# Indoor security patrol robot

**Who and why**
- A rental firm supplies night security to offices, museums and trade halls. It wants a wheeled robot that patrols alone, shows trouble early, and goes back on hire the day after a knock.

**Must do**
- Patrol at 0.8 m/s, 1.2 m/s at most, for 2.5 hours per charge
- Take 8 degree ramps and 12 mm door sills
- Turn on the spot in a 1.2 m corridor
- Carry a zoom camera and a thermal camera, lenses at least 850 mm up. Look all round at 45 deg/s, and from 45 degrees down to 70 up at 22 deg/s
- Warn with lights and voice

**Limits**
- 900 mm long, 620 wide, 1,150 high, 75 kg
- Stay up when pushed with 80 N at camera height
- At 0.2 m/s, stop within 25 mm of first touch, ahead or behind
- Emergency stops that latch and need a manual reset
- Indoors, 5 to 35 °C, freshly mopped floors

**Must fit**
- The buyer's dock: two flat contacts, 192 and 234 mm above the floor, 29 V, 8 A

**Hire-fleet needs**
- One person can push a dead robot away
- Battery out in 15 minutes with hand tools
- Any damaged cover replaced alone

**Volume and cost**
- 100 a year
- Build cost €9,000; all tooling together €25,000

**Maker**
- A service-robot builder with its own assembly hall and test floor. Its regular suppliers cover plastics moulding and forming, castings, composites, machining, sheet metal, profiles, printing, electronics and finishing.

---

## What the floor and the public ask

I expect 61 kg and work the wheel loads at 64 kg, to leave room for growth.

- **Ramp:** 64 × 9.81 × sin 8° = 87 N. On two 170 mm wheels that is 87 / 2 × 0.085 = 3.7 N m each.
- **Touch at 0.2 m/s:** 4 mm to switch, 6 mm in 30 ms of delay and 8 mm of braking make 18 mm. Braking in 8 mm means 2.5 m/s², or 64 × 2.5 / 2 × 0.085 = 6.8 N m a wheel.
- **Full-speed blow:** 64 × 1.2² / 2 = 46 J. Over 23 mm of rubber that averages 2 kN.

## Six wheels on an uneven floor

| Choice | Option | Result |
|---|---|---|
| Running gear | Drive wheels and rear castors only | Braking at 2.5 m/s² down the ramp tips it by 64 × 2.5 × 0.32 = 51 N m. Weight holds back only about 28. It nods |
| | Six wheels on a rigid frame | With the front castors on a 12 mm sill, the frame at the drive axle rises 12 × 345 / 525 = 8 mm. The wheels lose the floor |
| | **Drive wheel and front castor on a rocking arm, each side** | When a sill or ramp is met squarely, all six stay loaded within the arms' travel, and no weight rests on springs |
| Drive | Geared motor | Hard to push when dead |
| | **Gearless hub motor** | 8 N m rated and 20 peak, against 3.7 and 6.8 |
| Covers | Injection moulding | Moulds for six large covers break the tooling limit |
| | **Vacuum forming** | One simple tool per cover |
| Camera axes | Belt | Sags without power |
| | **Worm** | Holds itself |

The arms pivot 55 mm ahead of the axle. At rest the drive wheels bear 300 N together, the rear castors 220 and the front castors 110. The arms swing from -5 to 9 degrees between rubber buffers. At the ramp's foot the pivot rises 55 × tan 8° = 7.7 mm, which pitches the body 1.1 degrees, so an arm needs 6.9.

Both arms share one 16 mm ground shaft, which keeps the wheels parallel. At rest a drive wheel's 150 N acts 72 mm outside the pivot block and its castor's 55 N acts 13 mm outside: (150 × 72 + 55 × 13) / 402 mm³ = 29 MPa.

## A hub motor on a hollow axle

The motor cable runs through a 10 mm bore in the 20 mm axle, so nothing crosses the tyre. The price is a thin neck behind the nut, 13.6 mm outside. Its 67 mm² carries about 11 kN at 35 N m, or 164 MPa. A normal M16 torque would yield it, so the nut stays at 35 N m with threadlocker.

A permanent-magnet brake holds 8 N m a wheel without current. A switch behind the rear hatch releases both brakes, even with the main switch off.

## Eyes at 1,042 mm

A 60 × 60 × 3 steel tube carries the head. An 80 N push gives 54 N m at its lowest lead holes, about 6 MPa. Room for leads sets its size, not strength.

Each camera axis has a stepper and a 40:1 worm: 0.14 × 40 × 0.43 = 2.4 N m peak, 1.4 rated. If 3 kg of cameras sit 10 mm off the tilt axis, they ask 0.3 N m. The 4.8 degree lead angle should hold without a brake. Hirers will turn the head by hand, so a tolerance ring slips at 4 N m, above the motor's 2.4 and below the teeth's 6. A sensor after the clutch keeps the true angle.

## Covers as separate spares

The frame is cut and bent sheet, and every body panel and deck hangs on it by its own screws, ball studs or both. Blocks are bonded inside the covers in jigs. Oversized holes and rubber grommets absorb forming error. The front deck is the service lid: lift off the lidar cap, undo one screw and pull the deck off four ball studs.

## Materials and processes at 100 a year

| Pieces | Material | Process, and what it asks |
|---|---|---|
| Frame, battery tray, bumper carriers | Mild steel S235, 2 to 4 mm | Laser-cut, bent, powder coated; rivet bushes give 3 mm sheet enough thread |
| Mast | S235 | Sawn tube welded to two cut plates |
| Swing arms | Aluminium 6061, 20 mm | Laser-cut, then only holes, castor seat and keyway machined |
| Hub drums, hub covers | Aluminium 6061 | Turned |
| Axles, worms, clutch hubs | Steel C45 | Turned, blackened |
| Pan spindle, tilt shaft | Stainless 303 | Turned |
| Worm wheels | Phosphor bronze | Turned, hobbed |
| Body panels, decks | ABS, 3 mm | Vacuum formed, routed, painted; each leaves its tool in one direction |
| Headlamp band | PC | Vacuum formed |
| Mast cover, beacon pods, hatch, bosses, ribs | ABS | Printed; no tooling |
| Centre case, camera housings | Aluminium 6063 | Sawn from two extruded profiles |
| Pedestal | Aluminium 6061 | Milled |
| Lenses | Acrylic | Laser-cut |
| Charging strips | Brass, nickel plated | Laser-cut |

The extrusion dies see little use, about 11 m and 22 m of profile a year.

## Bought units, power and leads

I buy motors, brakes, castors, lidar, cameras, computer, drivers and safety relay. The 29 V dock suits a 25.6 V, 20 Ah lithium iron phosphate pack, which lies low between the wheels.

Power leads run mainly on the left and signals on the right. Head leads climb inside the mast to a slip ring and one push-pull plug, so the head comes off with four bolts and an earth screw. A fan draws air in at the front vents and blows it out through the floor.

The safety relay holds the robot to 0.2 m/s near obstacles. It allows more only while lidar, depth camera and sonars report a free way.

## Assembly and service order

1. Rear castors, cheeks and front bulkhead go on the base plate. The running gear, shimmed on the bench, follows from below.
2. Power units, the top plate with its electronics, the mast and the rear bulkhead follow.
3. Rear deck, side panels and rear panel close the back and sides.
4. The battery slides in from the front on its tray. Front panel, bumpers, mast cover and beacon follow.
5. The camera head is bolted on, and the front deck goes on last.

To change the battery, undo four front-panel screws, unplug it, undo two tray screws and pull.

## Check against the brief

- **Size:** met. 797 long, about 550 wide, and about 1,141 high at the worst tilt, against 900, 620 and 1,150. The flank edges asked for below bring it to 610 wide.
- **Mass:** met on estimate, 61 kg.
- **Turning:** met. The rear bumper corners sweep a 1.05 m circle.
- **Speed:** met. 810 deg/s on a 170 mm wheel is 1.2 m/s.
- **Ramp:** torque and holding brakes are met, at 3.7 of 8 N m a wheel, and so is the ramp's foot, at 6.9 of 9 degrees. The crest is missed: there the arms stop at 5 of the 6.9 degrees, so the front castors hang about 7 mm clear. To be tested with braking. The buffer gap over the arms' heels must grow from 7 to 10 mm (7 × 6.9 / 5 = 9.7); how the arms and castors move with that deeper drop has to be worked out.
- **Sills:** to be tested. I estimate that 15 mm needs a grip of 0.7. For 12 mm it is tan(arccos(73 / 85)) = 0.6.
- **Camera height and view:** height met; the view is just missed at 45 degrees down. Lenses at 1,042 mm, pan ±180 degrees, tilt -50 to 80. Panned 15 degrees, a camera looks across the lidar cap, whose far rim lies 431.5 mm ahead and 1,042 − 614 = 428 mm below, so its line of sight clears the cap only down to 44.8 degrees. The 152 mm cap must become narrower, with some room for tolerances. With the lenses at 941 mm, the cap would block it beyond 37 degrees, and straight ahead the front deck beyond about 43.
- **Camera speeds:** 45 and 22 deg/s planned; to be tested.
- **80 N push:** sideways, at 61 kg, it overturns at about 598 × 0.20 / 1.04 = 115 N. Forward and backward a wheel lifts near 90 N, and sooner with the castors swung in. To be tested.
- **Touch:** 18 mm worked on the level, 23 available; to be tested. Down an 8 degree ramp the brakes have only 8 − 3.7 = 4.3 N m left, so braking takes 8 × 6.8 / 4.3 = 13 mm and the stop all 23. Stronger brakes or a lower speed downhill have to be worked out. The braking asks for a grip of about 64 × 2.5 / 300 = 0.5, which a wet floor may not give. The tyres need a rubber proved on mopped floors, here and on sills; it may wear faster. On the flanks a touch is missed, for they have no switching edge. They need one too; 550 + 2 × 30 = 610 mm still fits, but what carries it past the wheels and the removable panels has to be worked out.
- **Above 0.2 m/s:** a weak spot. From 1.2 m/s it needs 0.3 m, and the sensors that permit this speed are not safety-rated. Safety-rated laser scanners must permit it instead; their place and their share of the €9,000 have to be worked out.
- **Emergency stops:** met. Two latching buttons in plain reach, one on the front deck and one on the rear deck beside the mast, and a separate reset behind the hatch. A stop button behind the hatch would be hidden when it is needed.
- **Patrol time:** 512 Wh × 0.9 / about 140 W = 3.3 h; to be tested.
- **Dock:** heights and charging met. Strips at 192 and 234 mm, charging at 29 V and 8 A. The rear bumper stands 22 mm further out than the strips, so the reach of the dock's contacts is to be tested.
- **Lights and voice:** met. Beacon, side lamps and two loudspeakers.
- **Pushing a dead robot:** missed with a flat or failed pack. The brake release needs some charge, so the robot parks and shuts down at 10%. The effort is to be tested. For a flat or failed pack, the release switch needs a small 24 V battery of its own; its cells, its charging and its place have to be worked out.
- **Battery in 15 minutes:** six screws, two of them reached from underneath, and the plugs; to be timed.
- **Covers replaced alone:** missed in part. Each is a separate spare, but a side panel comes off only after both end panels, and the rear deck, mast cover and beacon only after the camera head. A new formed cover also needs its blocks bonded in the jig first, so spares are stocked with them in. How to split and screw the covers anew, so that each comes off alone, has to be worked out.
- **Temperature and wet floors:** to be tested. The hubs have lip seals.
- **Back on hire after a knock:** not shown. The bumper carriers and their four M4 screws each have to be worked out for the 2 kN blow, then tested.
- **Volume and cost:** not costed. Formed and printed covers, bent sheet and bought units are chosen for 100 a year, but the build must still be priced against €9,000, and the forming tools and extrusion dies against €25,000.

The model below doesn't yet have the larger buffer gap, the flank edges, the safety-rated scanners, the release switch's own battery, covers that each come off alone, a narrower lidar cap, a surer stop down ramps, or a tyre rubber proved on wet floors. All must be in it before we release the robot.

design.py (build123d, millimetres) builds the pieces and their assembly, and ends with product, the parts list, where each made piece names the folder of its shop programs. Its other words: bodies: what moves as one, the first standing still; joins: how the copies of a body hold; joints: a tree, each at 0 in the pose drawn; stops: copies that meet at the end of a range; couples: gears, screws, belts and cables; rolls: how it runs on the floor; cables: drawn only; order: each copy with the way it comes from, and how far; show: about six seconds of the product at work; along: threaded on before the wire is fixed; yearly: how many are made in a year; spec: the ratings, loads, sizes and flows of such a product; drives: what moves each axis; tools: tool points with their payload. Part 1 of 5:

FILE: design.py
"""Indoor security patrol robot: two hub motors on rockers and four castors under formed shells, a lidar, and a mast with a
beacon and a twin-housing pan-tilt camera. +y is forward, +x the robot's right; the origin lies under the drive axle."""
import math
from functools import cache
from typing import NamedTuple

from build123d import *


RIGHT, FORE, UP = Vector(1, 0, 0), Vector(0, 1, 0), Vector(0, 0, 1)
LEFT, AFT, DOWN = -RIGHT, -FORE, -UP
SIDES = (-1, 1)
FAR = 700  # beyond every face of the robot's body, though not of its mast
BASED = (Align.CENTER, Align.CENTER, Align.MIN)
HUNG = (Align.CENTER, Align.CENTER, Align.MAX)
SHEET_T, THIN_T, PLATE_T, FLANGE_T = 3, 2, 4, 8  # steel stock

# ISO metric coarse threads
PITCH = {3: 0.5, 4: 0.7, 5: 0.8, 6: 1.0, 8: 1.25}
TAP_DRILL = {3: 2.5, 4: 3.3, 5: 4.2, 6: 5.0, 8: 6.8}
CLEAR = {3: 3.4, 4: 4.5, 5: 5.5, 6: 6.6, 8: 9.0}
SUNK_HEAD = 2.24  # ISO 10642 head over the thread's diameter
DRILL_POINT = 140
INSERT_LENGTH = {3: 6, 4: 8, 5: 8}
RIVET_BUSH = {4: (6.8, 9.5, 3.8), 5: (8.4, 11.1, 4.4), 8: (12.7, 15.9, 6.4)}  # hole, and the body's diameter and height
FLOAT_D, FLOAT_WASHER = 8, (5.3, 15, 0, 2)  # a wide hole for an M5 screw into a shell, and the DIN 7349 washer over it
LEAD_IN = 0.5
GLUE = 0.2  # bond line
SEAT_GRIP = 0.02  # a bearing's N7 seat, under its outer ring


class Holes(NamedTuple):
    """Like holes that enter at the points `at` and run `along`. A tapped hole has its thread's d and depth."""
    at: list
    along: Vector
    d: float
    depth: float
    tap: bool = False
    blind: bool = False
    sink: float = 0
    ream: bool = False

    @property
    def drilled(self):
        return self.depth + (3 * PITCH[self.d] if self.tap and self.blind else 0)

    def seats(self, lift=0):
        return [seat(Vector(p) - self.along * lift, self.along) for p in self.at]


def clearance(at, along, m, depth):
    return Holes(at, along, CLEAR[m], depth)


def sunk(at, along, m, depth):
    return Holes(at, along, CLEAR[m], depth, sink=round(SUNK_HEAD * m + 0.1, 1))


def tapped(at, along, m, depth, blind=False):
    return Holes(at, along, m, depth, tap=True, blind=blind)


def for_inserts(at, along, m):
    return Holes(at, along, m + 1, INSERT_LENGTH[m] + 3)


def for_back_inserts(at, along, m, thickness):
    """Under a wide hole the insert goes in from the far side, so that the screw draws it into its seat."""
    return [clearance(at, along, m, thickness), Holes([Vector(p) + along * thickness for p in at], -along, m + 1, INSERT_LENGTH[m])]


def for_bushes(at, along, m):
    """In the frame's sheet, entered from the screw's side."""
    return Holes(at, along, RIVET_BUSH[m][0], SHEET_T)


def seat(point, along):
    """The place of a screw, or of a tool, that points along."""
    return Plane(point, z_dir=-Vector(along)).location


def level(points, z):
    return [(p[0], p[1], z) for p in points]


def upright(points, y):
    return [(x, y, z) for x, z in points]


def sideways(points, x):
    return [(x, y, z) for y, z in points]


def pairs(points):
    return [(s * p[0], *p[1:]) for p in points for s in SIDES]


def grid(a, b, x=0, y=0):
    return [(x + i * a / 2, y + k * b / 2) for i in SIDES for k in SIDES]


def circle(pitch_circle, count, start=45):
    turns = [math.radians(start + 360 * k / count) for k in range(count)]
    return [(pitch_circle / 2 * math.cos(a), pitch_circle / 2 * math.sin(a)) for a in turns]


def symmetric(half):
    return [*half, *((-p[0], *p[1:]) for p in half[::-1] if p[0])]


def across(y=0):
    """A plane with x and z as its axes."""
    return Plane.XZ.offset(-y)


def outline(points, plane=Plane.XY):
    """A face through corners (u, v) or (u, v, radius)."""
    with BuildSketch(plane) as sketch:
        Polygon(*[p[:2] for p in points], align=None)
        for u, v, radius in [p for p in points if len(p) > 2]:
            fillet(sketch.vertices().sort_by_distance((u, v, 0))[0], radius)
    return sketch.sketch


def window(u0, u1, v0, v1, radius, plane=Plane.XY):
    return outline([(u, v, radius) if radius else (u, v) for u, v in ((u0, v0), (u1, v0), (u1, v1), (u0, v1))], plane)


def square(side, radius=0, plane=Plane.XY):
    return window(-side / 2, side / 2, -side / 2, side / 2, radius, plane)


def lathe(points):
    """Revolves a half section of (radius, z) about z."""
    revolve(outline(points, Plane.XZ), Axis.Z)


def ring(bore, outside, z0, z1, edge=0):
    a, b, c = bore / 2, outside / 2, edge
    if not c:
        return [(a, z0), (b, z0), (b, z1), (a, z1)]
    return [(a + c, z0), (b - c, z0), (b, z0 + c), (b, z1 - c), (b - c, z1), (a + c, z1), (a, z1 - c), (a, z0 + c)]


def block(xs, ys, zs, mode=Mode.ADD):
    with Locations((sum(xs) / 2, sum(ys) / 2, sum(zs) / 2)):
        Box(*(abs(b - a) for a, b in (xs, ys, zs)), mode=mode)


def bent(path, thickness, radius, plane):
    """The section of a bent sheet whose middle line has the corners of path."""
    ways = [(Vector(b) - Vector(a)).normalized() for a, b in zip(path, path[1:])]
    faces = []
    for side in SIDES:
        face = []
        for p, a, b in zip(path, [ways[0], *ways], [*ways, ways[-1]]):
            q, turn = Vector(p) + UP.cross(a + b) * (side * thickness / 2 / (1 + a.dot(b))), a.cross(b).Z
            face.append((q.X, q.Y, radius + thickness * (turn * side < 0)) if abs(turn) > 0.01 else (q.X, q.Y))
        faces.append(face)
    return outline(faces[0] + faces[1][::-1], plane)


@cache
def drill_shape(d, depth, blind, drilled, tap, sink):
    r, core = d / 2, (TAP_DRILL[d] if tap else d) / 2
    mouth = [(sink / 2, 0), (r, r - sink / 2)] if sink else [(r, 0)]
    floor = [(core, -depth), (core, -drilled)] if drilled > depth else []
    with BuildPart() as tool:
        lathe([(0, 0), *mouth, (r, -depth), *floor, (0, -drilled - blind * core / math.tan(math.radians(DRILL_POINT / 2)))])
    return tool.part


def drill(*rows):
    add([at * drill_shape(h.d, h.depth, h.blind, h.drilled, h.tap, h.sink) for h in rows for at in h.seats()], mode=Mode.SUBTRACT)


def mirrored(piece):
    with BuildPart() as other:
        add(piece)
        mirror(about=Plane.YZ, mode=Mode.REPLACE)
    return other.part


# ---------------------------------------------------------------- Body shells
WALL = 3  # of the formed and printed covers
SEAM = 1.5
SKIRT_Z, SILL_Z = 80, 103
PAN_Y, LIDAR_Y = -275, 95
# Plan of the body at each height z: rear face (half width, y), rear corner (x, y), waist (x), front corner (x, y), nose (half width, y)
HULL = [(60, 194, -428, 234, -408, 238, 232, 246, 170, 293),
        (150, 203, -438, 253, -417, 259, 258, 250, 178, 301),
        (235, 205, -441, 261, -419, 276, 272, 246, 180, 304),
        (300, 194, -433, 254, -413, 267, 263, 220, 174, 292),
        (370, 176, -421, 241, -404, 249, 248, 182, 164, 266),
        (440, 162, -405, 231, -392, 240, 241, 148, 156, 236),
        (560, 138, -375, 216, -366, 228, 229, 95, 140, 185)]
HULL_LEVELS = range(60, 561, 50)
WAIST_Y = -140
PLAN_RADII = (60, 22, 400, 55, 80)
# Deck at each y: height in the middle, and how far it falls to the shoulder
CROWN = [(-440, 458, 13), (-395, 480, 15), (-345, 498, 19), (-280, 510, 24), (-215, 516, 27), (-60, 517, 34), (100, 508, 35), (200, 490, 32), (310, 450, 32)]
SHOULDER_X, SHOULDER_R = 235, 15
HUMP_Z, HUMP_TOP_R, HUMP_FOOT_R, HUMP_TAIL = 528, 75, 160, 0.8
DECK_SEAM_Y = -215
BROW_Z, FENDER_Z = 420, 352
# From the side (y, z): the side panel's top edge, the decks' lower edge, and the seam between the decks
BELT_LINE = [(-460, 340), (-270, 340, 80), (-135, 398, 60), (-50, 398, 60)]  # level at the rear, where the deck stands to be trimmed
FENDER_LINE = [(180, FENDER_Z, 200), (330, FENDER_Z)]
BROW_LINE = [(70, BROW_Z, 200), (330, BROW_Z)]
DECK_SEAM = [(DECK_SEAM_Y, 560), (DECK_SEAM_Y, 454, 12), (-45, 348)]
WHEEL_D = 170
ARCH_R = 108
# End panels, half outlines (x, z)
REAR_OUTLINE = [(226, 50), (247, 232, 600), (227, 355, 300), (198, 424, 12), (0, 442, 1200)]
FRONT_OUTLINE = [(197, 50), (206, 235, 500), (184, 400)]
END_DEPTH = 150  # how far in from its end a panel's outline is cut
HATCH_W, HATCH_Z, HATCH_R = 170, (294, 385), 8
STRIP_L, STRIP_W, STRIP_T, STRIP_ZS, STRIP_Y, STUD_X = 120, 20, 3, (192, 234), -443, 40
STRIP_R, STRIP_GAP = 1, 1
SONAR_D, SONAR_Z, REAR_SONAR_X = 22, 232, 163
FRONT_SONAR_X = 100
LAMP_L, LAMP_W, LAMP_Z, LAMP_YS = 140, 12, 235, (-230, 100)
SCREW_WELL_D = 11
REAR_SCREW, DECK_SCREW = (220, 321), (221, 388)
FRONT_SCREW = (120, 315)
DEPTH_WINDOW = (-52, 52, 253, 287, 8)
VENTS = [(-70, 70, z, z + 8, 3.5) for z in (148, 164, 180)]
MAST_NOTCH = (-45, 45, -320, -150, 10)
COVER_NOTCH = (-75, 75, -240, -204, 12)  # lets the front deck rise past the mast cover
LOCK_Y = 165  # the front deck's one screw, under the lidar cap
LIDAR_D, LIDAR_Z = 109, (519, 610)
STOP_D, STOP_Y = 22.3, -120  # 22 mm panel hole, IEC 60947-5-1
REAR_STOP_AT = (120, -290)  # on the rear deck, beside the mast
BAND_Y, BAND_TOP = -60, 432
PAD = (155, 207, -382, -322, 6)
PAD_H = 3


def blend(rows, t):
    """The row at t on smooth curves through the given rows."""
    k = max(i for i in range(len(rows) - 1) if rows[i][0] <= t or i == 0)
    rates = [[(q - p) / (b[0] - a[0]) for p, q in zip(a, b)] for a, b in zip(rows, rows[1:])]
    slopes = [rates[0], *([(p + q) / 2 for p, q in zip(a, b)] for a, b in zip(rates, rates[1:])), rates[-1]]
    h = rows[k + 1][0] - rows[k][0]
    s = (t - rows[k][0]) / h
    return [(1 + 2 * s) * (1 - s) ** 2 * a + s * (1 - s) ** 2 * h * p + s * s * (3 - 2 * s) * b + s * s * (s - 1) * h * q
            for a, b, p, q in zip(rows[k], rows[k + 1], slopes[k], slopes[k + 1])]


def plan_corners(z):
    _, rear_x, rear_y, hip_x, hip_y, waist_x, front_x, front_y, nose_x, nose_y = blend(HULL, z)
    return [Vector(x, y, z) for x, y in symmetric([(rear_x, rear_y), (hip_x, hip_y), (waist_x, WAIST_Y), (front_x, front_y), (nose_x, nose_y)])]


def plan(z, inset):
    """The body's outline at z, inset square to its leaning faces."""
    low, high, sides = plan_corners(z), plan_corners(z + 1), []
    for a, b, c, d in zip(low, low[1:] + low[:1], high, high[1:] + high[:1]):
        out = (b - a).normalized().cross(UP)
        sides.append((out, out.dot(a) - inset * math.hypot(1, (c + d - a - b).dot(out) / 2)))
    arcs = []
    for (a, u), (b, v), radius in zip(sides[-1:] + sides, sides, PLAN_RADII + PLAN_RADII[::-1]):
        r = radius - inset
        centre = (b * (u - r) - a * (v - r)).cross(UP) / a.cross(b).Z + UP * z
        arcs.append((centre + a * r, centre + (a + b).normalized() * r, centre + b * r))
    return Wire([e for p, q in zip(arcs, arcs[1:] + arcs[:1]) for e in (Edge.make_three_point_arc(*p), Edge.make_line(p[2], q[0]))])


@cache
def hull(inset=0):
    with BuildPart() as body:
        loft([Face(plan(z, inset)) for z in HULL_LEVELS])
    return body.part


def deck_z(x, y):
    _, z, fall = blend(CROWN, y)
    z -= fall * (x / SHOULDER_X) ** 2
    r = math.hypot(x, (y - LIDAR_Y) * (1 if y > LIDAR_Y else HUMP_TAIL))
    s = min(max((HUMP_FOOT_R - r) / (HUMP_FOOT_R - HUMP_TOP_R), 0), 1)
    return z + (HUMP_Z - z) * s * s * (3 - 2 * s)


def deck_normal(x, y):
    return Vector(deck_z(x - 1, y) - deck_z(x + 1, y), deck_z(x, y - 1) - deck_z(x, y + 1), 2).normalized()


def deck_plane(x, y, inset=0):
    return Plane(Vector(x, y, deck_z(x, y)) - deck_normal(x, y) * inset, FORE.cross(deck_normal(x, y)), deck_normal(x, y))


@cache
def sky(inset=0):
    """All that lies above the deck's crown and the lidar's hump."""
    sections = []
    for y in range(CROWN[0][0], CROWN[-1][0] + 1, 25):
        crown = [Vector(x, y, deck_z(x, y) - inset / deck_normal(x, y).Z) for x in range(-300, 301, 25)]
        frame = [crown[-1], Vector(crown[-1].X, y, 2 * FAR), Vector(crown[0].X, y, 2 * FAR), crown[0]]
        sections.append(Face(Wire([Edge.make_spline(crown, parameters=list(range(len(crown)))), *map(Edge.make_line, frame, frame[1:])])))
    with BuildPart() as above:
        loft(sections)
    return above.part


@cache
def skin(inset=0):
    with BuildPart() as body:
        add(hull(inset))
        add(sky(inset), mode=Mode.SUBTRACT, clean=False)
        fillet(body.faces().sort_by(Axis.Z)[-1].edges(), SHOULDER_R - inset)
    return body.part


def rear_plane(z):
    """Tangent to the rear face at z: x to the right, y up the face, z outward."""
    lean = blend(HULL, z + 1)[2] - blend(HULL, z)[2]
    return Plane((0, blend(HULL, z)[2], z), RIGHT, (0, -1, lean))


def on_hull(inside, out):
    """Tangent to the body where the line from a point inside leaves it: x level, z outward."""
    point, normal = max(hull(0).solid().find_intersection_points(Axis(inside, out)), key=lambda hit: hit[0].dot(out))
    return Plane(point, UP.cross(normal), normal).location


def grown(face, amount):
    return Face(face.face().outer_wire().offset_2d(amount))


def rear_outline(gap=0):
    face = outline(symmetric(REAR_OUTLINE), across(HULL[2][2] + END_DEPTH))
    return grown(face, gap) if gap else face


def front_outline(gap=0):
    face = outline(symmetric(FRONT_OUTLINE), across(HULL[2][9] - END_DEPTH))
    return grown(face, gap) if gap else face


def side_outline():
    arch = math.sqrt(ARCH_R ** 2 - (WHEEL_D / 2 - SKIRT_Z) ** 2)
    with BuildSketch(Plane.YZ) as sketch:
        add(outline([(BELT_LINE[0][0], SKIRT_Z), (-arch, SKIRT_Z), (arch, SKIRT_Z), (FENDER_LINE[-1][0], SKIRT_Z), *(BELT_LINE + FENDER_LINE)[::-1]]))
        with Locations((0, WHEEL_D / 2)):
            Circle(ARCH_R, mode=Mode.SUBTRACT)
    return sketch.sketch


def deck_outline(end):
    """From the side: the rear deck (-1) or the front deck (1)."""
    edge = [(p[0], p[1] + SEAM, *p[2:]) for p in BELT_LINE] + BROW_LINE
    top, other = DECK_SEAM[0][1], -end * FAR
    with BuildSketch(Plane.YZ) as sketch:
        add(outline([*edge, (edge[-1][0], top), (edge[0][0], top)]))
        add(grown(outline([*DECK_SEAM, (DECK_SEAM[-1][0], 0), (other, 0), (other, top)]), SEAM / 2), mode=Mode.SUBTRACT)
    return sketch.sketch


def spots(points, d, plane):
    with BuildSketch(plane) as sketch:
        with Locations(*points):
            Circle(d / 2)
    return sketch.sketch.faces()


def rear_openings():
    return [window(-HATCH_W / 2, HATCH_W / 2, *HATCH_Z, HATCH_R, across()).face(),
            *(window(-STRIP_L / 2 - STRIP_GAP, STRIP_L / 2 + STRIP_GAP, z - STRIP_W / 2 - STRIP_GAP, z + STRIP_W / 2 + STRIP_GAP, 3.5, across()).face() for z in STRIP_ZS),
            *spots(pairs([(REAR_SONAR_X, SONAR_Z)]), SONAR_D + 0.5, across()), *spots(pairs([REAR_SCREW]), SCREW_WELL_D, across())]


def front_openings():
    return [*(window(*w, across()).face() for w in (DEPTH_WINDOW, *VENTS)),
            *spots(pairs([(FRONT_SONAR_X, SONAR_Z)]), SONAR_D + 0.5, across()), *spots(pairs([FRONT_SCREW]), SCREW_WELL_D, across())]


def lamp_openings():
    return [window(y - LAMP_L / 2 - 1, y + LAMP_L / 2 + 1, LAMP_Z - LAMP_W / 2 - 0.5, LAMP_Z + LAMP_W / 2 + 0.5, 5, Plane.YZ).face() for y in LAMP_YS]


def front_deck_openings():
    return [*spots([(0, LIDAR_Y)], LIDAR_D + 3, Plane.XY), *spots([(0, STOP_Y)], STOP_D, Plane.XY), window(*COVER_NOTCH).face()]


LOCK_HOLE = clearance([(0, LOCK_Y, HUMP_Z + 1)], DOWN, 4, WALL + 2)


def shell_from(body):
    """Leaves, of the piece so far, the wall of that body."""
    add(body(0), mode=Mode.INTERSECT, clean=False)
    add(body(WALL), mode=Mode.SUBTRACT, clean=False)


def make_rear_panel():
    with BuildPart() as panel:
        extrude(rear_outline(), 2 * END_DEPTH, AFT)
        extrude(rear_openings(), FAR, AFT, mode=Mode.SUBTRACT)
        split(bisect_by=Plane.XY.offset(SILL_Z))
        shell_from(hull)
    return panel.part


def make_front_panel():
    with BuildPart() as panel:
        extrude(front_outline(), 2 * END_DEPTH, FORE)
        extrude(front_openings(), FAR, FORE, mode=Mode.SUBTRACT)
        block((-FAR, FAR), (0, FAR), (SILL_Z, FENDER_Z), Mode.INTERSECT)
        shell_from(hull)
    return panel.part


@cache
def make_right_side_panel():
    with BuildPart() as panel:
        extrude(side_outline(), FAR, RIGHT)
        extrude(lamp_openings(), FAR, RIGHT, mode=Mode.SUBTRACT)
        extrude(rear_outline(SEAM), 2 * END_DEPTH, AFT, mode=Mode.SUBTRACT)
        extrude(front_outline(SEAM), 2 * END_DEPTH, FORE, mode=Mode.SUBTRACT)
        shell_from(hull)
    return panel.part


def make_left_side_panel():
    return mirrored(make_right_side_panel())


def make_rear_deck():
    with BuildPart() as deck:
        extrude(deck_outline(-1), FAR, RIGHT, both=True)
        extrude(rear_outline(SEAM), 2 * END_DEPTH, AFT, mode=Mode.SUBTRACT)
        extrude(spots(pairs([DECK_SCREW]), SCREW_WELL_D, across(PAN_Y)), FAR, AFT, mode=Mode.SUBTRACT)
        extrude(window(*MAST_NOTCH), FAR, UP, mode=Mode.SUBTRACT)
        extrude(spots([(0, 0)], STOP_D, deck_plane(*REAR_STOP_AT, 2 * WALL)), FAR, deck_normal(*REAR_STOP_AT), mode=Mode.SUBTRACT)
        shell_from(skin)
    return deck.part


def make_front_deck():
    """The service lid: with the lidar cap and one screw off, it pulls up from four ball studs and leaves every other cover on."""
    with BuildPart() as deck:
        extrude(deck_outline(1), FAR, RIGHT, both=True)
        extrude(front_deck_openings(), FAR, UP, mode=Mode.SUBTRACT)
        drill(LOCK_HOLE)
        shell_from(skin)
    return deck.part


def make_headlamp_band():
    """An opal strip round the nose, which shows between the deck's brow and the fenders. It ends level with the fenders, and so lifts with the deck."""
    edge = [(BAND_Y, BELT_LINE[-1][1]), BELT_LINE[-1], *FENDER_LINE]
    with BuildPart() as band:
        extrude(outline([*edge, (edge[-1][0], BAND_TOP), (BAND_Y, BAND_TOP)], Plane.YZ), FAR, RIGHT, both=True)
        add(hull(WALL + GLUE), mode=Mode.INTERSECT, clean=False)
        add(hull(2 * WALL + GLUE), mode=Mode.SUBTRACT, clean=False)
    return band.part


@cache
def make_right_aerial_cover():
    with BuildPart() as cover:
        extrude(window(*PAD, Plane.XY.offset(HULL[5][0])), HUMP_Z - HULL[5][0], UP)
        add(sky(0).moved(Pos(0, 0, GLUE)), mode=Mode.INTERSECT, clean=False)
        add(sky(0).moved(Pos(0, 0, PAD_H)), mode=Mode.SUBTRACT, clean=False)
    return cover.part


def make_left_aerial_cover():
    return mirrored(make_right_aerial_cover())


# ---------------------------------------------------------------- Frame
CASTOR_H = 100
FLOOR_Z, TOP_Z = CASTOR_H + PLATE_T, 330
SHELF_Z = TOP_Z + SHEET_T
CHEEK_X, CHEEK_LIP_X, CHEEK_SCREW_X = 128, 96, 110
TONGUE_X, CASTOR_BAY_X, CROSSBAR_Y = 117, 106, 274  # under the front bulkhead, beside the front castors, and ahead of them
WHEEL_BAY = [(215, -190, 8), (CHEEK_X, -190, 5), (CHEEK_X, 148, 5), (TONGUE_X, 159, 5), (TONGUE_X, 180, 5), (CASTOR_BAY_X, 191, 5), (CASTOR_BAY_X, CROSSBAR_Y, 8), (176, CROSSBAR_Y, 3)]
BASE_OUTLINE = [(185, -418, 10), (215, -395, 10), *WHEEL_BAY, (160, 290, 10)]
ARM_X, ARM_T = CHEEK_X + 28, 20
REAR_CASTOR, FRONT_CASTOR_Y = (175, -315), 210
CASTORS = pairs([REAR_CASTOR, (ARM_X, FRONT_CASTOR_Y)])
CASTOR_PLATE, CASTOR_HOLES = (77, 67), (61.5, 51.5)
CHEEK_YS = (-350, -262, 145)  # rear end at the top and at the foot, front end
CHEEK_WINDOWS = [(-100, -45, 135, 240, 15), (15, 120, 135, 240, 15), (40, 120, 255, 305, 15), (-235, -40, 262, 305, 15)]
REAR_WALL_Y, FRONT_WALL_Y, NOSE_Y = -375, 149, 253
REAR_FACE_Y = REAR_WALL_Y - SHEET_T
LIP = 26  # of the bulkheads and the top plate
REAR_WALL_OUTLINE = [(230, 0), (230, 398, 5), (196, 398, 5), (180, TOP_Z, 8), (100, TOP_Z, 8), (88, 390, 8)]
REAR_WALL_WINDOWS = [(-85, 85, 140, 285, 15), (105, 195, 140, 285, 15), (-195, -105, 140, 285, 15)]
FRONT_WALL_X = 214
BATTERY_DOOR = (-93, 93, 0, 250, 10)
ARM_DOORS = [(*sorted((s * TONGUE_X, s * FAR)), 0, 150, 8) for s in SIDES]
FRONT_WALL_WINDOWS = [BATTERY_DOOR, *ARM_DOORS, (118, 170, 215, 298, 15), (-170, -118, 215, 298, 15), (-5, 90, 272, 302, 10)]
TOP_X = 180
MAST_WINDOWS = [(s * 68 - 24, s * 68 + 24, -26, 26, 10) for s in SIDES]  # about the pan axis, through the mast's foot and the top plate
TOP_WINDOWS = [(-95, 95, 188, 230, 12), (-90, 90, -355, -335, 8), (-45, 45, -195, -95, 12), (-76, 24, -48, 8, 12), *((s * 152 - 18, s * 152 + 18, -120, 30, 12) for s in SIDES),
               *((x0, x1, PAN_Y + y0, PAN_Y + y1, r) for x0, x1, y0, y1, r in MAST_WINDOWS)]
GROMMET_D = 20
GROMMETS, BATTERY_GROMMET = pairs([(82, -80), (80, 48)]), (-36, 286)
LEAD_HOLES, LEAD_HOLE_D, EDGE_LEAD_D = [*pairs([(78, -85)]), (0, -88), (0, -335)], 20, 6
CHEEK_FOOT_SCREWS = pairs([(CHEEK_SCREW_X, y) for y in (-245, -140, -60, 130)])
CHEEK_TOP_SCREWS = pairs([(CHEEK_SCREW_X, y) for y in (-160, -66, 95)])
STAND_SCREW_X = 140
STAND_SCREWS = pairs([(STAND_SCREW_X, LIDAR_Y + s * 35) for s in SIDES])
MAST_BOLTS = pairs([(CHEEK_SCREW_X - 2, PAN_Y + s * 32) for s in SIDES])
WALL_FOOT_SCREWS = pairs([(70, REAR_WALL_Y + 17), (202, REAR_WALL_Y + 17), (105, FRONT_WALL_Y + 19)])
WALL_TOP_SCREWS = pairs([(55, FRONT_WALL_Y + 19), (150, FRONT_WALL_Y + 19)])
TOP_LIP_SCREWS = pairs([(60, FRONT_SCREW[1]), (160, FRONT_SCREW[1])])
REAR_RIB_SCREWS, FRONT_RIB_SCREWS = pairs([(217, 150), (217, 280)]), pairs([(188, 170), (188, 280)])
FRONT_RIB_Y = FRONT_WALL_Y - 3.5
RIB_COLLAR, RIB_GROMMET_D = (5.3, 8, 0, 12), 12  # the front ribs' collars slide in rubber, so that a side panel may be 1.5 longer or shorter than the frame
DECK_POSTS = [(166, -255), (166, -150), (166, 110)]
DECK_POST_L = 100
REAR_SILL_Y, FRONT_SILL_Y, SILL_SCREW_X = -408, 282, 60
REAR_BUMPER_SCREWS, FRONT_BUMPER_SCREWS = pairs([(105, -402), (175, -402)]), pairs([(98, FRONT_SILL_Y), (150, FRONT_SILL_Y)])
# The safety edges give 23 mm, also round their ends. A stop from 0.2 m/s takes 18: 4 to switch, 6 in 30 ms of delay, and 8 of braking.
BUMPER_Z, EDGE_DEPTH, EDGE_LEAD_Z = (70, CASTOR_H), 30, 84
EDGE_WALL, EDGE_BACK, EDGE_RETURN = 3, 4, 11
REAR_BUMPER_Y, REAR_BUMPER_X = -465, 246
FRONT_BUMPER_Y, FRONT_BUMPER_X = 332, 268
REAR_CARRIER_X, FRONT_CARRIER_X = REAR_BUMPER_X - EDGE_DEPTH, FRONT_BUMPER_X - EDGE_DEPTH
REAR_RETURN_Y, FRONT_RETURN_Y = REAR_BUMPER_Y + EDGE_DEPTH + EDGE_RETURN, FRONT_BUMPER_Y - EDGE_DEPTH - EDGE_RETURN
REAR_CARRIER = [(REAR_CARRIER_X, -FAR), (REAR_CARRIER_X, REAR_RETURN_Y, 6), (192, -389, 6)]
FRONT_CARRIER = [(FRONT_CARRIER_X, FAR), (FRONT_CARRIER_X, FRONT_RETURN_Y, 3), (188, FRONT_RETURN_Y, 6), (171, CROSSBAR_Y, 6), (CASTOR_BAY_X, CROSSBAR_Y, 6), (CASTOR_BAY_X - 12, CROSSBAR_Y - 12, 6)]

# Suspension: each drive wheel shares a rocking arm with a front castor, and both arms swing on one cross shaft, which keeps the wheels parallel.
# No weight rests on springs, so all of it steadies the robot. At rest the wheels bear 300 N, the rear castors 220 and the front castors 110.
# Thrust moves load from the front castors onto the wheels: going forward from rest, it climbs a square 15 mm sill at a grip of 0.7, and 20 mm at 0.85.
PIVOT = (55, 70)  # y, z
PIVOT_D, PIVOT_PLAY, PIVOT_FLOAT = 16, 0.04, 0.2  # the shaft; the play in its bushes, and on each side of an arm
BUSH_D, BUSH_FLANGE_D, BUSH_L, BUSH_FLANGE_T = 22, 28, 12, 3
ARM_HALF = ARM_T / 2 + BUSH_FLANGE_T + PIVOT_FLOAT
# The arms are as thick as their plate was rolled, so shim rings behind the shaft's end washers set their end float, in steps of 0.1.
# They are chosen with the blocks at their dowels' pitch, and the float is proved with a feeler once the end screws are tight
PIVOT_SHIM_D, PIVOT_SHIM_T = 22, 1
BLOCK_X, BLOCK_L, BLOCK_H = (100, ARM_X - ARM_HALF), 48, 44
BLOCK_SCREW_Y, BLOCK_DOWEL_D, BLOCK_DOWEL_L, BLOCK_DOWEL_OUT = 16, 6, 16, PLATE_T - 0.5
BLOCK_SCREWS, BLOCK_DOWELS = pairs([(CHEEK_SCREW_X, PIVOT[0] + s * BLOCK_SCREW_Y) for s in SIDES]), pairs([(CHEEK_SCREW_X, PIVOT[0])])
SWING = (-5, 9)  # degrees: the castor drops 14 mm and rises 24; the foot of a 10 degree ramp asks 8.6 degrees
ARM_TOP_Z = 127
BUFFER_D, BUFFER_H, BUFFER_STUD, BUFFER_GAPS = 20, 15, 18, (7, 21.5)  # over the arm's heel and its nose
HANGER_W, HANGER_H, HANGER_L, HANGER_SCREW_Z, HANGER_SCREW_Y = 42, 42, 46, 31, 11
HEEL_HANGER_Y, HANGER_ZS = -16, [ARM_TOP_Z + gap + BUFFER_H for gap in BUFFER_GAPS]

# Places of the electrical units
BATTERY, BATTERY_Y, BATTERY_Z = (166, 180, 125), 57, FLOOR_Z + SHEET_T
BATTERY_PLUG = (BATTERY_GROMMET[0], BATTERY[1] / 2 + 8, 102)
STRAP_W, STRAP_HALF, PAD_STOCK, PAD_T = 30, 110, 4, 2.7  # the pad as cut, and as squeezed
STRAP_SCREWS = grid(16, 2 * STRAP_HALF - 14, 0, BATTERY_Y)
TRAY_X, TRAY_YS, TRAY_RIM = 89, (BATTERY_Y - 120, 212), 18
TRAY_SCREWS, TRAY_GUIDES = pairs([(60, 202)]), pairs([(55, TRAY_YS[0] + 12)])
GUIDE_NECK_D, GUIDE_HEAD_D, GUIDE_H = 9, 18, 6
DRIVER, DRIVER_AT, DRIVER_HOLES = (118, 76, 33), (-176, 205), grid(108, 50)
CONTACTOR_AT, FUSE_AT, DRIVE_FUSE_AT, RELAY_AT, UNIT_SCREW_PITCH = (-50, -170), (-42, -122), (-50, -215), (50, -190), 64
BRANCH_FUSE_AT = (42, -122)
COMPUTER, COMPUTER_Y, COMPUTER_HOLES = (130, 130, 55), -145, grid(144, 100)
COMPUTER_AT = Location((0, COMPUTER_Y, SHELF_Z), 90)  # its sockets face the flanks, with 90 mm free before them
BOARD, BOARD_AT, BOARD_HOLES, BOARD_T, BOARD_LIFT = (140, 90), (-26, -20), grid(130, 80), 1.6, 8
CONVERTER_AT, ROUTER_AT = (84, -20), (0, 118)
ROUTER_SCREW_PITCH = 122
FAN_Y, FAN_S, FAN_T, FAN_BORE, FAN_PITCH, GUARD_T = -275, 80, 25, 76.4, 71.5, 1  # it draws air in at the front vents and blows it out through the floor
FAN_SLOTS = [(-x, x, FAN_Y + s * y - 4, FAN_Y + s * y + 4, 3.5) for x, y in ((37, 6), (32, 18), (20, 30)) for s in SIDES]
FAN_SCREWS = grid(FAN_PITCH, FAN_PITCH, 0, FAN_Y)
PANEL_Z, SWITCH_X, SOCKET_D = 356, 60, 16.2
SOCKETS = pairs([(13, 345), (24, 369)])  # x, z: network and charger below, brake release and reset above
DEPTH_SCREWS = pairs([(20, FRONT_SCREW[1])])
STANDOFF_D = 4.2


def shifted(points, by):
    return [(x + by[0], y + by[1]) for x, y in points]


def ears(at, pitch=UNIT_SCREW_PITCH):
    return [(at[0] + s * pitch / 2, at[1]) for s in SIDES]


CASTOR_BOLTS = [p for at in CASTORS[:2] for p in grid(*CASTOR_HOLES, *at)]
SHOE_BOLTS = [p for at in CASTORS[2:] for p in grid(*CASTOR_HOLES[::-1], *at)]
LOW_UNIT_SCREWS = [*ears(CONTACTOR_AT), *ears(FUSE_AT), *ears(DRIVE_FUSE_AT), *ears(BRANCH_FUSE_AT), *ears(RELAY_AT)]
HIGH_UNIT_SCREWS = [*((y, COMPUTER_Y + x) for x, y in COMPUTER_HOLES), *((CONVERTER_AT[0], CONVERTER_AT[1] + s * UNIT_SCREW_PITCH / 2) for s in SIDES),
                    *ears(ROUTER_AT, ROUTER_SCREW_PITCH)]
SILL_SCREWS = pairs([(SILL_SCREW_X, REAR_SILL_Y), (SILL_SCREW_X, FRONT_SILL_Y)])
BUMPER_SCREWS = REAR_BUMPER_SCREWS + FRONT_BUMPER_SCREWS
BASE_HOLES = [clearance(level(CASTOR_BOLTS, FLOOR_Z), DOWN, 8, PLATE_T),
              clearance(level(CHEEK_FOOT_SCREWS + WALL_FOOT_SCREWS + BLOCK_SCREWS, FLOOR_Z), DOWN, 5, PLATE_T),
              Holes(level(SILL_SCREWS, FLOOR_Z), DOWN, FLOAT_D, PLATE_T), Holes(level(LEAD_HOLES, FLOOR_Z), DOWN, LEAD_HOLE_D, PLATE_T),
              tapped(level(LOW_UNIT_SCREWS + FAN_SCREWS + TRAY_SCREWS + TRAY_GUIDES + BUMPER_SCREWS, FLOOR_Z), DOWN, 4, PLATE_T),
              Holes(level(BLOCK_DOWELS, FLOOR_Z), DOWN, BLOCK_DOWEL_D + 0.02, PLATE_T, ream=True)]


def make_base_plate():
    with BuildPart() as plate:
        extrude(outline(symmetric(BASE_OUTLINE), Plane.XY.offset(CASTOR_H)), PLATE_T, UP)
        extrude([window(*w).face() for w in FAN_SLOTS], FAR, UP, mode=Mode.SUBTRACT)
        drill(*BASE_HOLES)
    return plate.part


HEEL_HANGER_SCREWS = [(HEEL_HANGER_Y + s * HANGER_SCREW_Y, HANGER_ZS[0] + HANGER_SCREW_Z) for s in SIDES]
NOSE_HANGER_SCREWS = pairs([(ARM_X + s * HANGER_SCREW_Y, HANGER_ZS[1] + HANGER_SCREW_Z) for s in SIDES])
DRIVER_SCREWS = shifted(DRIVER_HOLES, DRIVER_AT)


def cheek_holes(side):
    mine = lambda points: [p for p in points if p[0] * side > 0]
    return [for_bushes(level(mine(CHEEK_FOOT_SCREWS + BLOCK_SCREWS), FLOOR_Z), UP, 5), for_bushes(level(mine(CHEEK_TOP_SCREWS), TOP_Z), DOWN, 5),
            for_bushes(sideways(HEEL_HANGER_SCREWS, side * CHEEK_X), LEFT * side, 5), for_bushes(sideways(DRIVER_SCREWS, side * (CHEEK_X - SHEET_T)), RIGHT * side, 4),
            for_bushes(level(mine(MAST_BOLTS), TOP_Z), DOWN, 8)]


@cache
def make_right_cheek():
    (top, foot, front), web, half = CHEEK_YS, CHEEK_X - SHEET_T / 2, SHEET_T / 2
    with BuildPart() as cheek:
        path = [(CHEEK_LIP_X, FLOOR_Z + half), (web, FLOOR_Z + half), (web, TOP_Z - half), (CHEEK_LIP_X, TOP_Z - half)]
        extrude(bent(path, SHEET_T, SHEET_T, across(top)), front - top, FORE)
        extrude(outline([(top, 0), (foot, 0), (foot, FLOOR_Z + 100, 30), (top, TOP_Z - LIP, 10), (top, TOP_Z - LIP + 15), (-FAR, TOP_Z)], Plane.YZ), FAR, RIGHT, mode=Mode.SUBTRACT)
        extrude([window(*w, Plane.YZ).face() for w in CHEEK_WINDOWS], FAR, RIGHT, mode=Mode.SUBTRACT)
        drill(*cheek_holes(1))
    return cheek.part


def make_left_cheek():
    return mirrored(make_right_cheek())


REAR_WALL_HOLES = [for_bushes(level(WALL_FOOT_SCREWS[:4], FLOOR_Z), UP, 5), for_bushes(upright(pairs([REAR_SCREW, DECK_SCREW]), REAR_FACE_Y), FORE, 5),
                   clearance(upright(TOP_LIP_SCREWS, REAR_WALL_Y), AFT, 5, SHEET_T), Holes(upright(REAR_RIB_SCREWS, REAR_WALL_Y), AFT, FLOAT_D, SHEET_T),
                   Holes(upright([(-SWITCH_X, PANEL_Z)], REAR_WALL_Y), AFT, STOP_D, SHEET_T), Holes(upright(SOCKETS, REAR_WALL_Y), AFT, SOCKET_D, SHEET_T)]


def make_rear_bulkhead():
    """Its upper middle is the service panel behind the hatch."""
    web, foot = REAR_WALL_Y - SHEET_T / 2, FLOOR_Z + SHEET_T / 2
    with BuildPart() as wall:
        extrude(bent([(REAR_WALL_Y + LIP, foot), (web, foot), (web, FAR)], SHEET_T, SHEET_T, Plane.YZ), FAR, RIGHT, both=True)
        extrude(outline(symmetric(REAR_WALL_OUTLINE), across()), FAR, AFT, mode=Mode.INTERSECT)
        extrude([window(*w, across()).face() for w in REAR_WALL_WINDOWS], FAR, AFT, mode=Mode.SUBTRACT)
        drill(*REAR_WALL_HOLES)
    return wall.part


FRONT_WALL_HOLES = [for_bushes(level(WALL_FOOT_SCREWS[4:], FLOOR_Z), UP, 5), for_bushes(level(WALL_TOP_SCREWS, TOP_Z), DOWN, 5), for_bushes(upright(NOSE_HANGER_SCREWS, FRONT_WALL_Y + SHEET_T), AFT, 5),
                    Holes(upright(FRONT_RIB_SCREWS, FRONT_WALL_Y), FORE, RIB_GROMMET_D, SHEET_T), Holes(upright([BATTERY_GROMMET], FRONT_WALL_Y), FORE, GROMMET_D, SHEET_T)]


def make_front_bulkhead():
    web, lip, half = FRONT_WALL_Y + SHEET_T / 2, FRONT_WALL_Y + SHEET_T + LIP, SHEET_T / 2
    with BuildPart() as wall:
        path = [(lip, FLOOR_Z + half), (web, FLOOR_Z + half), (web, TOP_Z - half), (lip, TOP_Z - half)]
        extrude(bent(path, SHEET_T, SHEET_T, Plane.YZ), FRONT_WALL_X, RIGHT, both=True)
        extrude([window(*w, across()).face() for w in FRONT_WALL_WINDOWS], FAR, FORE, mode=Mode.SUBTRACT)
        drill(*FRONT_WALL_HOLES)
    return wall.part


BOARD_SCREWS = shifted(BOARD_HOLES, BOARD_AT)
TOP_HOLES = [clearance(level(CHEEK_TOP_SCREWS + WALL_TOP_SCREWS, SHELF_Z), DOWN, 5, SHEET_T), for_bushes(level(pairs(DECK_POSTS) + STAND_SCREWS, SHELF_Z), DOWN, 5),
             clearance(level(MAST_BOLTS, SHELF_Z), DOWN, 8, SHEET_T), Holes(level(GROMMETS, SHELF_Z), DOWN, GROMMET_D, SHEET_T),
             for_bushes(level(HIGH_UNIT_SCREWS, SHELF_Z), DOWN, 4), tapped(level(BOARD_SCREWS, SHELF_Z), DOWN, 3, SHEET_T),
             for_bushes(upright(TOP_LIP_SCREWS, REAR_WALL_Y), FORE, 5), for_bushes(upright(pairs([FRONT_SCREW]), NOSE_Y), AFT, 5), for_bushes(upright(DEPTH_SCREWS, NOSE_Y), AFT, 4)]


def make_top_plate():
    rear, front, z = REAR_WALL_Y + SHEET_T / 2, NOSE_Y - SHEET_T / 2, TOP_Z + SHEET_T / 2
    with BuildPart() as plate:
        extrude(bent([(rear, TOP_Z - LIP), (rear, z), (front, z), (front, TOP_Z - LIP)], SHEET_T, SHEET_T, Plane.YZ), TOP_X, RIGHT, both=True)
        extrude([window(*w).face() for w in TOP_WINDOWS], FAR, UP, mode=Mode.SUBTRACT)
        drill(*TOP_HOLES)
    return plate.part


HANGER_HOLES = [clearance([(ARM_X - CHEEK_X, 0, 0)], UP, 6, PLATE_T), clearance([(0, s * HANGER_SCREW_Y, HANGER_SCREW_Z) for s in SIDES], RIGHT, 5, PLATE_T)]


def make_hanger():
    """An angle on the cheek or the front bulkhead, which holds a buffer over the arm."""
    half = PLATE_T / 2
    with BuildPart() as hanger:
        extrude(bent([(half, HANGER_H), (half, half), (HANGER_L, half)], PLATE_T, PLATE_T, across()), HANGER_W / 2, FORE, both=True)
        drill(*HANGER_HOLES)
    return hanger.part


def carrier(face_y, shape, screws, sill_y):
    half, end = SHEET_T / 2, math.copysign(1, face_y)
    web = face_y - end * (EDGE_DEPTH + half)
    with BuildPart() as angle:
        extrude(bent([(web, BUMPER_Z[0]), (web, CASTOR_H - half), (0, CASTOR_H - half)], SHEET_T, SHEET_T, Plane.YZ), FAR, RIGHT, both=True)
        extrude(outline(symmetric(shape)), FAR, UP, mode=Mode.INTERSECT)
        drill(clearance(level(screws, CASTOR_H), DOWN, 4, SHEET_T), Holes(level(pairs([(SILL_SCREW_X, sill_y)]), CASTOR_H), DOWN, FLOAT_WASHER[1] + 3, SHEET_T),
              Holes([(0, web + end * half, EDGE_LEAD_Z)], AFT * end, EDGE_LEAD_D, SHEET_T))
    return angle.part


def make_rear_bumper_carrier():
    return carrier(REAR_BUMPER_Y, REAR_CARRIER, REAR_BUMPER_SCREWS, REAR_SILL_Y)


def make_front_bumper_carrier():
    return carrier(FRONT_BUMPER_Y, FRONT_CARRIER, FRONT_BUMPER_SCREWS, FRONT_SILL_Y)


def edge_outline(half_length, skin, back, z):
    inner, outer, tail = half_length - EDGE_DEPTH + back, half_length - skin, skin - EDGE_RETURN
    return outline(symmetric([(inner, back), (inner, tail), (outer, tail, 6 - skin), (outer, EDGE_DEPTH - skin, 8 - skin)]), Plane.XY.offset(z))


def safety_edge(half_length):
    """A hollow rubber switching profile whose corners switch too, and wrap the carrier's ends; its self-adhesive back lies on y = 0."""
    low, high = BUMPER_Z
    with BuildPart() as edge:
        extrude(edge_outline(half_length, 0, 0, low), high - low, UP)
        rims = edge.edges().filter_by(Plane.XY)
        fillet([e for e in rims if e.center().Y > 1 or abs(e.center().X) > half_length - EDGE_DEPTH + 1], EDGE_WALL)
        extrude(edge_outline(half_length, EDGE_WALL, EDGE_BACK, low + EDGE_WALL), high - low - 2 * EDGE_WALL, UP, mode=Mode.SUBTRACT)
    return edge.part


def make_rear_safety_edge():
    return safety_edge(REAR_BUMPER_X)


def make_front_safety_edge():
    return safety_edge(FRONT_BUMPER_X)


TRAY_HOLES = [clearance(level(TRAY_SCREWS, BATTERY_Z), DOWN, 4, SHEET_T), tapped(level(STRAP_SCREWS, BATTERY_Z), DOWN, 3, SHEET_T)]


def make_battery_tray():
    """A drawer on the base plate: behind the front panel the battery is unplugged, and after two screws it slides out forward."""
    (rear, front), half, slot = TRAY_YS, SHEET_T / 2, GUIDE_NECK_D / 2 + 0.5
    with BuildPart() as tray:
        extrude(bent(symmetric([(TRAY_X - half, FLOOR_Z + TRAY_RIM), (TRAY_X - half, FLOOR_Z + half)]), SHEET_T, SHEET_T, across(rear)), front - rear, FORE)
        extrude(window(-63, 63, BATTERY_Y - 70, BATTERY_Y + 70, 15), FAR, UP, mode=Mode.SUBTRACT)
        for x, y in TRAY_GUIDES:  # flared slots
            fork = symmetric([(2 * slot, rear - 1), (slot, rear + 6), (slot, y + slot, 4)])
            extrude(outline([(x + u, *rest) for u, *rest in fork]), FAR, UP, mode=Mode.SUBTRACT)
        drill(*TRAY_HOLES)
    return tray.part


def make_tray_guide():
    """The tray's rear end slides under its head."""
    bore, neck, head, under = CLEAR[4] / 2, GUIDE_NECK_D / 2, GUIDE_HEAD_D / 2, SHEET_T + 0.3
    return turned([(bore, 0), (neck, 0), (neck, under), (head - 1.5, under), (head, under + 1), (head, GUIDE_H), (bore, GUIDE_H)])


def make_battery_strap():
    half = THIN_T / 2
    leg, foot, top = BATTERY[1] / 2 + 1 + half, BATTERY_Z + half, BATTERY_Z + BATTERY[2] + PAD_T + half
    with BuildPart() as strap:
        path = shifted(symmetric([(STRAP_HALF, foot), (leg, foot), (leg, top)]), (BATTERY_Y, 0))
        extrude(bent(path, THIN_T, THIN_T, Plane.YZ), STRAP_W / 2, RIGHT, both=True)
        drill(clearance(level(STRAP_SCREWS, BATTERY_Z), UP, 3, THIN_T))
    return strap.part


def make_battery_pad():
    with BuildPart() as pad:
        extrude(window(-STRAP_W / 2, STRAP_W / 2, -75, 75, 3), PAD_STOCK, UP)
    return pad.part


STAND_W, STAND_TOP_X, STAND_FOOT_X = 100, 62, (STAND_SCREW_X - 12, STAND_SCREW_X + 12)
CLINCH_D, LOCK_SPACER = 5.4, (4.5, 12, 0, 7)
FASTENER_D, FASTENER_T, FASTENER_AT = 22, 2.5, shifted(circle(80, 3, 90), (0, LIDAR_Y))
LIDAR_SCREWS = shifted(circle(88, 4), (0, LIDAR_Y))


def make_lidar_stand():
    half = THIN_T / 2
    path = symmetric([(STAND_FOOT_X[1], SHELF_Z + half), (STAND_FOOT_X[0], SHELF_Z + half), (STAND_TOP_X, LIDAR_Z[0] - half)])
    with BuildPart() as stand:
        extrude(bent(path, THIN_T, THIN_T, across(LIDAR_Y)), STAND_W / 2, FORE, both=True)
        extrude(window(-15, 15, LIDAR_Y + LIDAR_D / 4, LOCK_Y + 10, 5, Plane.XY.offset(LIDAR_Z[0])), THIN_T, DOWN)  # tab for the deck's screw
        drill(clearance(level(STAND_SCREWS, SHELF_Z), UP, 5, THIN_T), clearance(level(LIDAR_SCREWS, LIDAR_Z[0]), DOWN, 4, THIN_T),
              Holes([(0, LIDAR_Y, LIDAR_Z[0])], DOWN, 24, THIN_T), Holes([(0, LOCK_Y, LIDAR_Z[0])], DOWN, CLINCH_D, THIN_T))
    return stand.part


def make_lock_spacer():
    return turned(ring(*LOCK_SPACER))


DEPTH_CAMERA, DEPTH_CAMERA_Y, DEPTH_CAMERA_PITCH = (90, 25, 25), NOSE_Y + THIN_T, 45
DEPTH_CAMERA_Z = (DEPTH_WINDOW[2] + DEPTH_WINDOW[3]) / 2
DEPTH_CAMERA_SCREWS = upright(pairs([(DEPTH_CAMERA_PITCH / 2, DEPTH_CAMERA_Z)]), DEPTH_CAMERA_Y)


def make_depth_camera_bracket():
    """Hangs from the top plate's front lip, above the battery's way out."""
    with BuildPart() as bracket:
        extrude(window(-32, 32, DEPTH_CAMERA_Z - 12, FRONT_SCREW[1] + 9, 4, across(NOSE_Y)), THIN_T, FORE)
        drill(clearance(upright(DEPTH_SCREWS, NOSE_Y), FORE, 4, THIN_T), clearance(DEPTH_CAMERA_SCREWS, AFT, 3, THIN_T))
    return bracket.part


# ---------------------------------------------------------------- Blocks bonded inside the shells
# They are bonded in jigs that copy the frame's fixing points and take each shell by its trimmed edges. Wide holes and rubber take up what error is left.
RIB_T, RIB_DEPTH, RIB_Z, LUG_END, LUG_H = 16, 12, (138, 296), 9, 24
BOSS_D, DECK_BOSS_D = 18, 30
SILL_BLOCK_X, SILL_BLOCK_H = 80, 16

def rib(y0, along, screws):
    """An upright rib that follows the flank, with two lugs for the bulkhead at y0."""
    ys = (y0, y0 + along.Y * RIB_T)
    with BuildPart() as part:
        block((0, FAR), ys, RIB_Z)
        add(hull(WALL + GLUE + RIB_DEPTH), mode=Mode.SUBTRACT, clean=False)
        for x, z in screws:
            block((x - LUG_END, FAR), ys, (z - LUG_H / 2, z + LUG_H / 2))
        add(hull(WALL + GLUE), mode=Mode.INTERSECT, clean=False)
        if y0 > 0:  # room for the side lamp
            block((blend(HULL, LAMP_Z)[6] - 9, FAR), ys, (LAMP_Z - LAMP_W, LAMP_Z + LAMP_W), Mode.SUBTRACT)
        drill(*([for_inserts(upright(screws, y0), along, 5)] if y0 > 0 else for_back_inserts(upright(screws, y0), along, 5, RIB_T)))
    return part.part


@cache
def make_right_rear_rib():
    return rib(REAR_WALL_Y, FORE, REAR_RIB_SCREWS[1::2])


@cache
def make_right_front_rib():
    return rib(FRONT_RIB_Y, AFT, FRONT_RIB_SCREWS[1::2])


def make_left_rear_rib():
    return mirrored(make_right_rear_rib())


def make_left_front_rib():
    return mirrored(make_right_front_rib())


def screw_boss(at, frame_y, head_y):
    """From the frame out to the shell, with a wide hole and the seat of an M5 screw that shows in its well."""
    out = FORE if head_y > frame_y else AFT
    with BuildPart() as boss:
        extrude(spots([at], BOSS_D, across(frame_y)), END_DEPTH, out)
        add(hull(WALL + GLUE), mode=Mode.INTERSECT, clean=False)
        drill(Holes(upright([at], frame_y), out, CLEAR[6], END_DEPTH), Holes(upright([at], head_y), out, SCREW_WELL_D, END_DEPTH))
    return boss.part


REAR_HEAD_Y, DECK_HEAD_Y, FRONT_HEAD_Y = -409, -394, 279


@cache
def make_right_rear_boss():
    return screw_boss(REAR_SCREW, REAR_FACE_Y, REAR_HEAD_Y)


@cache
def make_right_corner_boss():
    return screw_boss(DECK_SCREW, REAR_FACE_Y, DECK_HEAD_Y)


def make_left_rear_boss():
    return mirrored(make_right_rear_boss())


def make_left_corner_boss():
    return mirrored(make_right_corner_boss())


def make_front_boss():
    return screw_boss((0, FRONT_SCREW[1]), NOSE_Y, FRONT_HEAD_Y)


def sill_block(y):
    end = math.copysign(1, y)
    with BuildPart() as part:
        block((-SILL_BLOCK_X, SILL_BLOCK_X), (y - end * 8, end * FAR), (FLOOR_Z, FLOOR_Z + SILL_BLOCK_H))
        add(hull(WALL + GLUE), mode=Mode.INTERSECT, clean=False)
        drill(*for_back_inserts(level(pairs([(SILL_SCREW_X, y)]), FLOOR_Z), UP, 5, SILL_BLOCK_H))
    return part.part


def make_rear_sill_block():
    return sill_block(REAR_SILL_Y)


def make_front_sill_block():
    return sill_block(FRONT_SILL_Y)


BALL_D, BALL_Z, BALL_STUD_L = 8, 9, 10  # DIN 71803 C 8
BALL_SOCKET_D, BALL_SOCKET_Z = 16, (3, 16)  # above the post
DECK_POST_Z = SHELF_Z + DECK_POST_L
DECK_BOSS_Z = DECK_POST_Z + BALL_SOCKET_Z[0]
DECK_BOND, HUMP_BOND = 0.18, 0.36  # bond lines between a flat-topped boss and the deck, which curves more beside the hump


def deck_boss(x, y, bond=DECK_BOND):
    """Round, with a slanted top: turned about its axis it serves on either side. The jig clocks it by its flat."""
    face, slope = deck_plane(x, y), math.acos(deck_normal(x, y).Z)
    sag = max(-face.to_local_coords(Vector(x + u, y + v, deck_z(x + u, y + v))).Z for u, v in circle(DECK_BOSS_D, 12))
    top = deck_z(x, y) - (WALL + bond + sag) / math.cos(slope) - DECK_BOSS_Z
    foot = BALL_SOCKET_D / 2 + 4
    with BuildPart() as boss:
        lathe([(0, 0), (foot, 0), (DECK_BOSS_D / 2, top - 12), (DECK_BOSS_D / 2, top + 12), (0, top + 12)])
        split(bisect_by=Plane((0, 0, top), z_dir=(math.sin(slope), 0, math.cos(slope))), keep=Keep.BOTTOM)
        block((foot - 1.5, FAR), (-FAR, FAR), (0, FAR), Mode.SUBTRACT)
        drill(Holes([(0, 0, 0)], UP, BALL_SOCKET_D + 0.3, BALL_SOCKET_Z[1] - BALL_SOCKET_Z[0], sink=BALL_SOCKET_D + 1.3))
    return boss.part


def make_ball_stud():
    with BuildPart() as stud:
        with BuildSketch():
            RegularPolygon(3.5, 6, major_radius=False)
        extrude(amount=2.2)
        lathe([(0, -BALL_STUD_L), (2.5, -BALL_STUD_L), (2.5, 0), (2, 0), (2, BALL_Z), (0, BALL_Z)])
        with Locations((0, 0, BALL_Z)):
            Sphere(BALL_D / 2)
    return stud.part


def make_ball_socket():
    """Rubber, with a funnel that finds the ball and a throat that closes under it."""
    (mouth, top), r = BALL_SOCKET_Z, BALL_D / 2
    return turned([(0, top), (0, BALL_Z + r - 0.2), (r - 0.1, BALL_Z + r - 0.2, 3), (r - 0.1, BALL_Z - 1), (r - 0.7, BALL_Z - 2.3), (r - 0.7, mouth + 2.5), (r + 2, mouth),
                   (BALL_SOCKET_D / 2, mouth), (BALL_SOCKET_D / 2, top)])


def deck_boss_place(x, y):
    return Location((x, y, DECK_BOSS_Z), math.degrees(math.atan2(deck_normal(x, y).Y, deck_normal(x, y).X)))


def make_rear_deck_boss():
    return deck_boss(*DECK_POSTS[0])


def make_middle_deck_boss():
    return deck_boss(*DECK_POSTS[1])
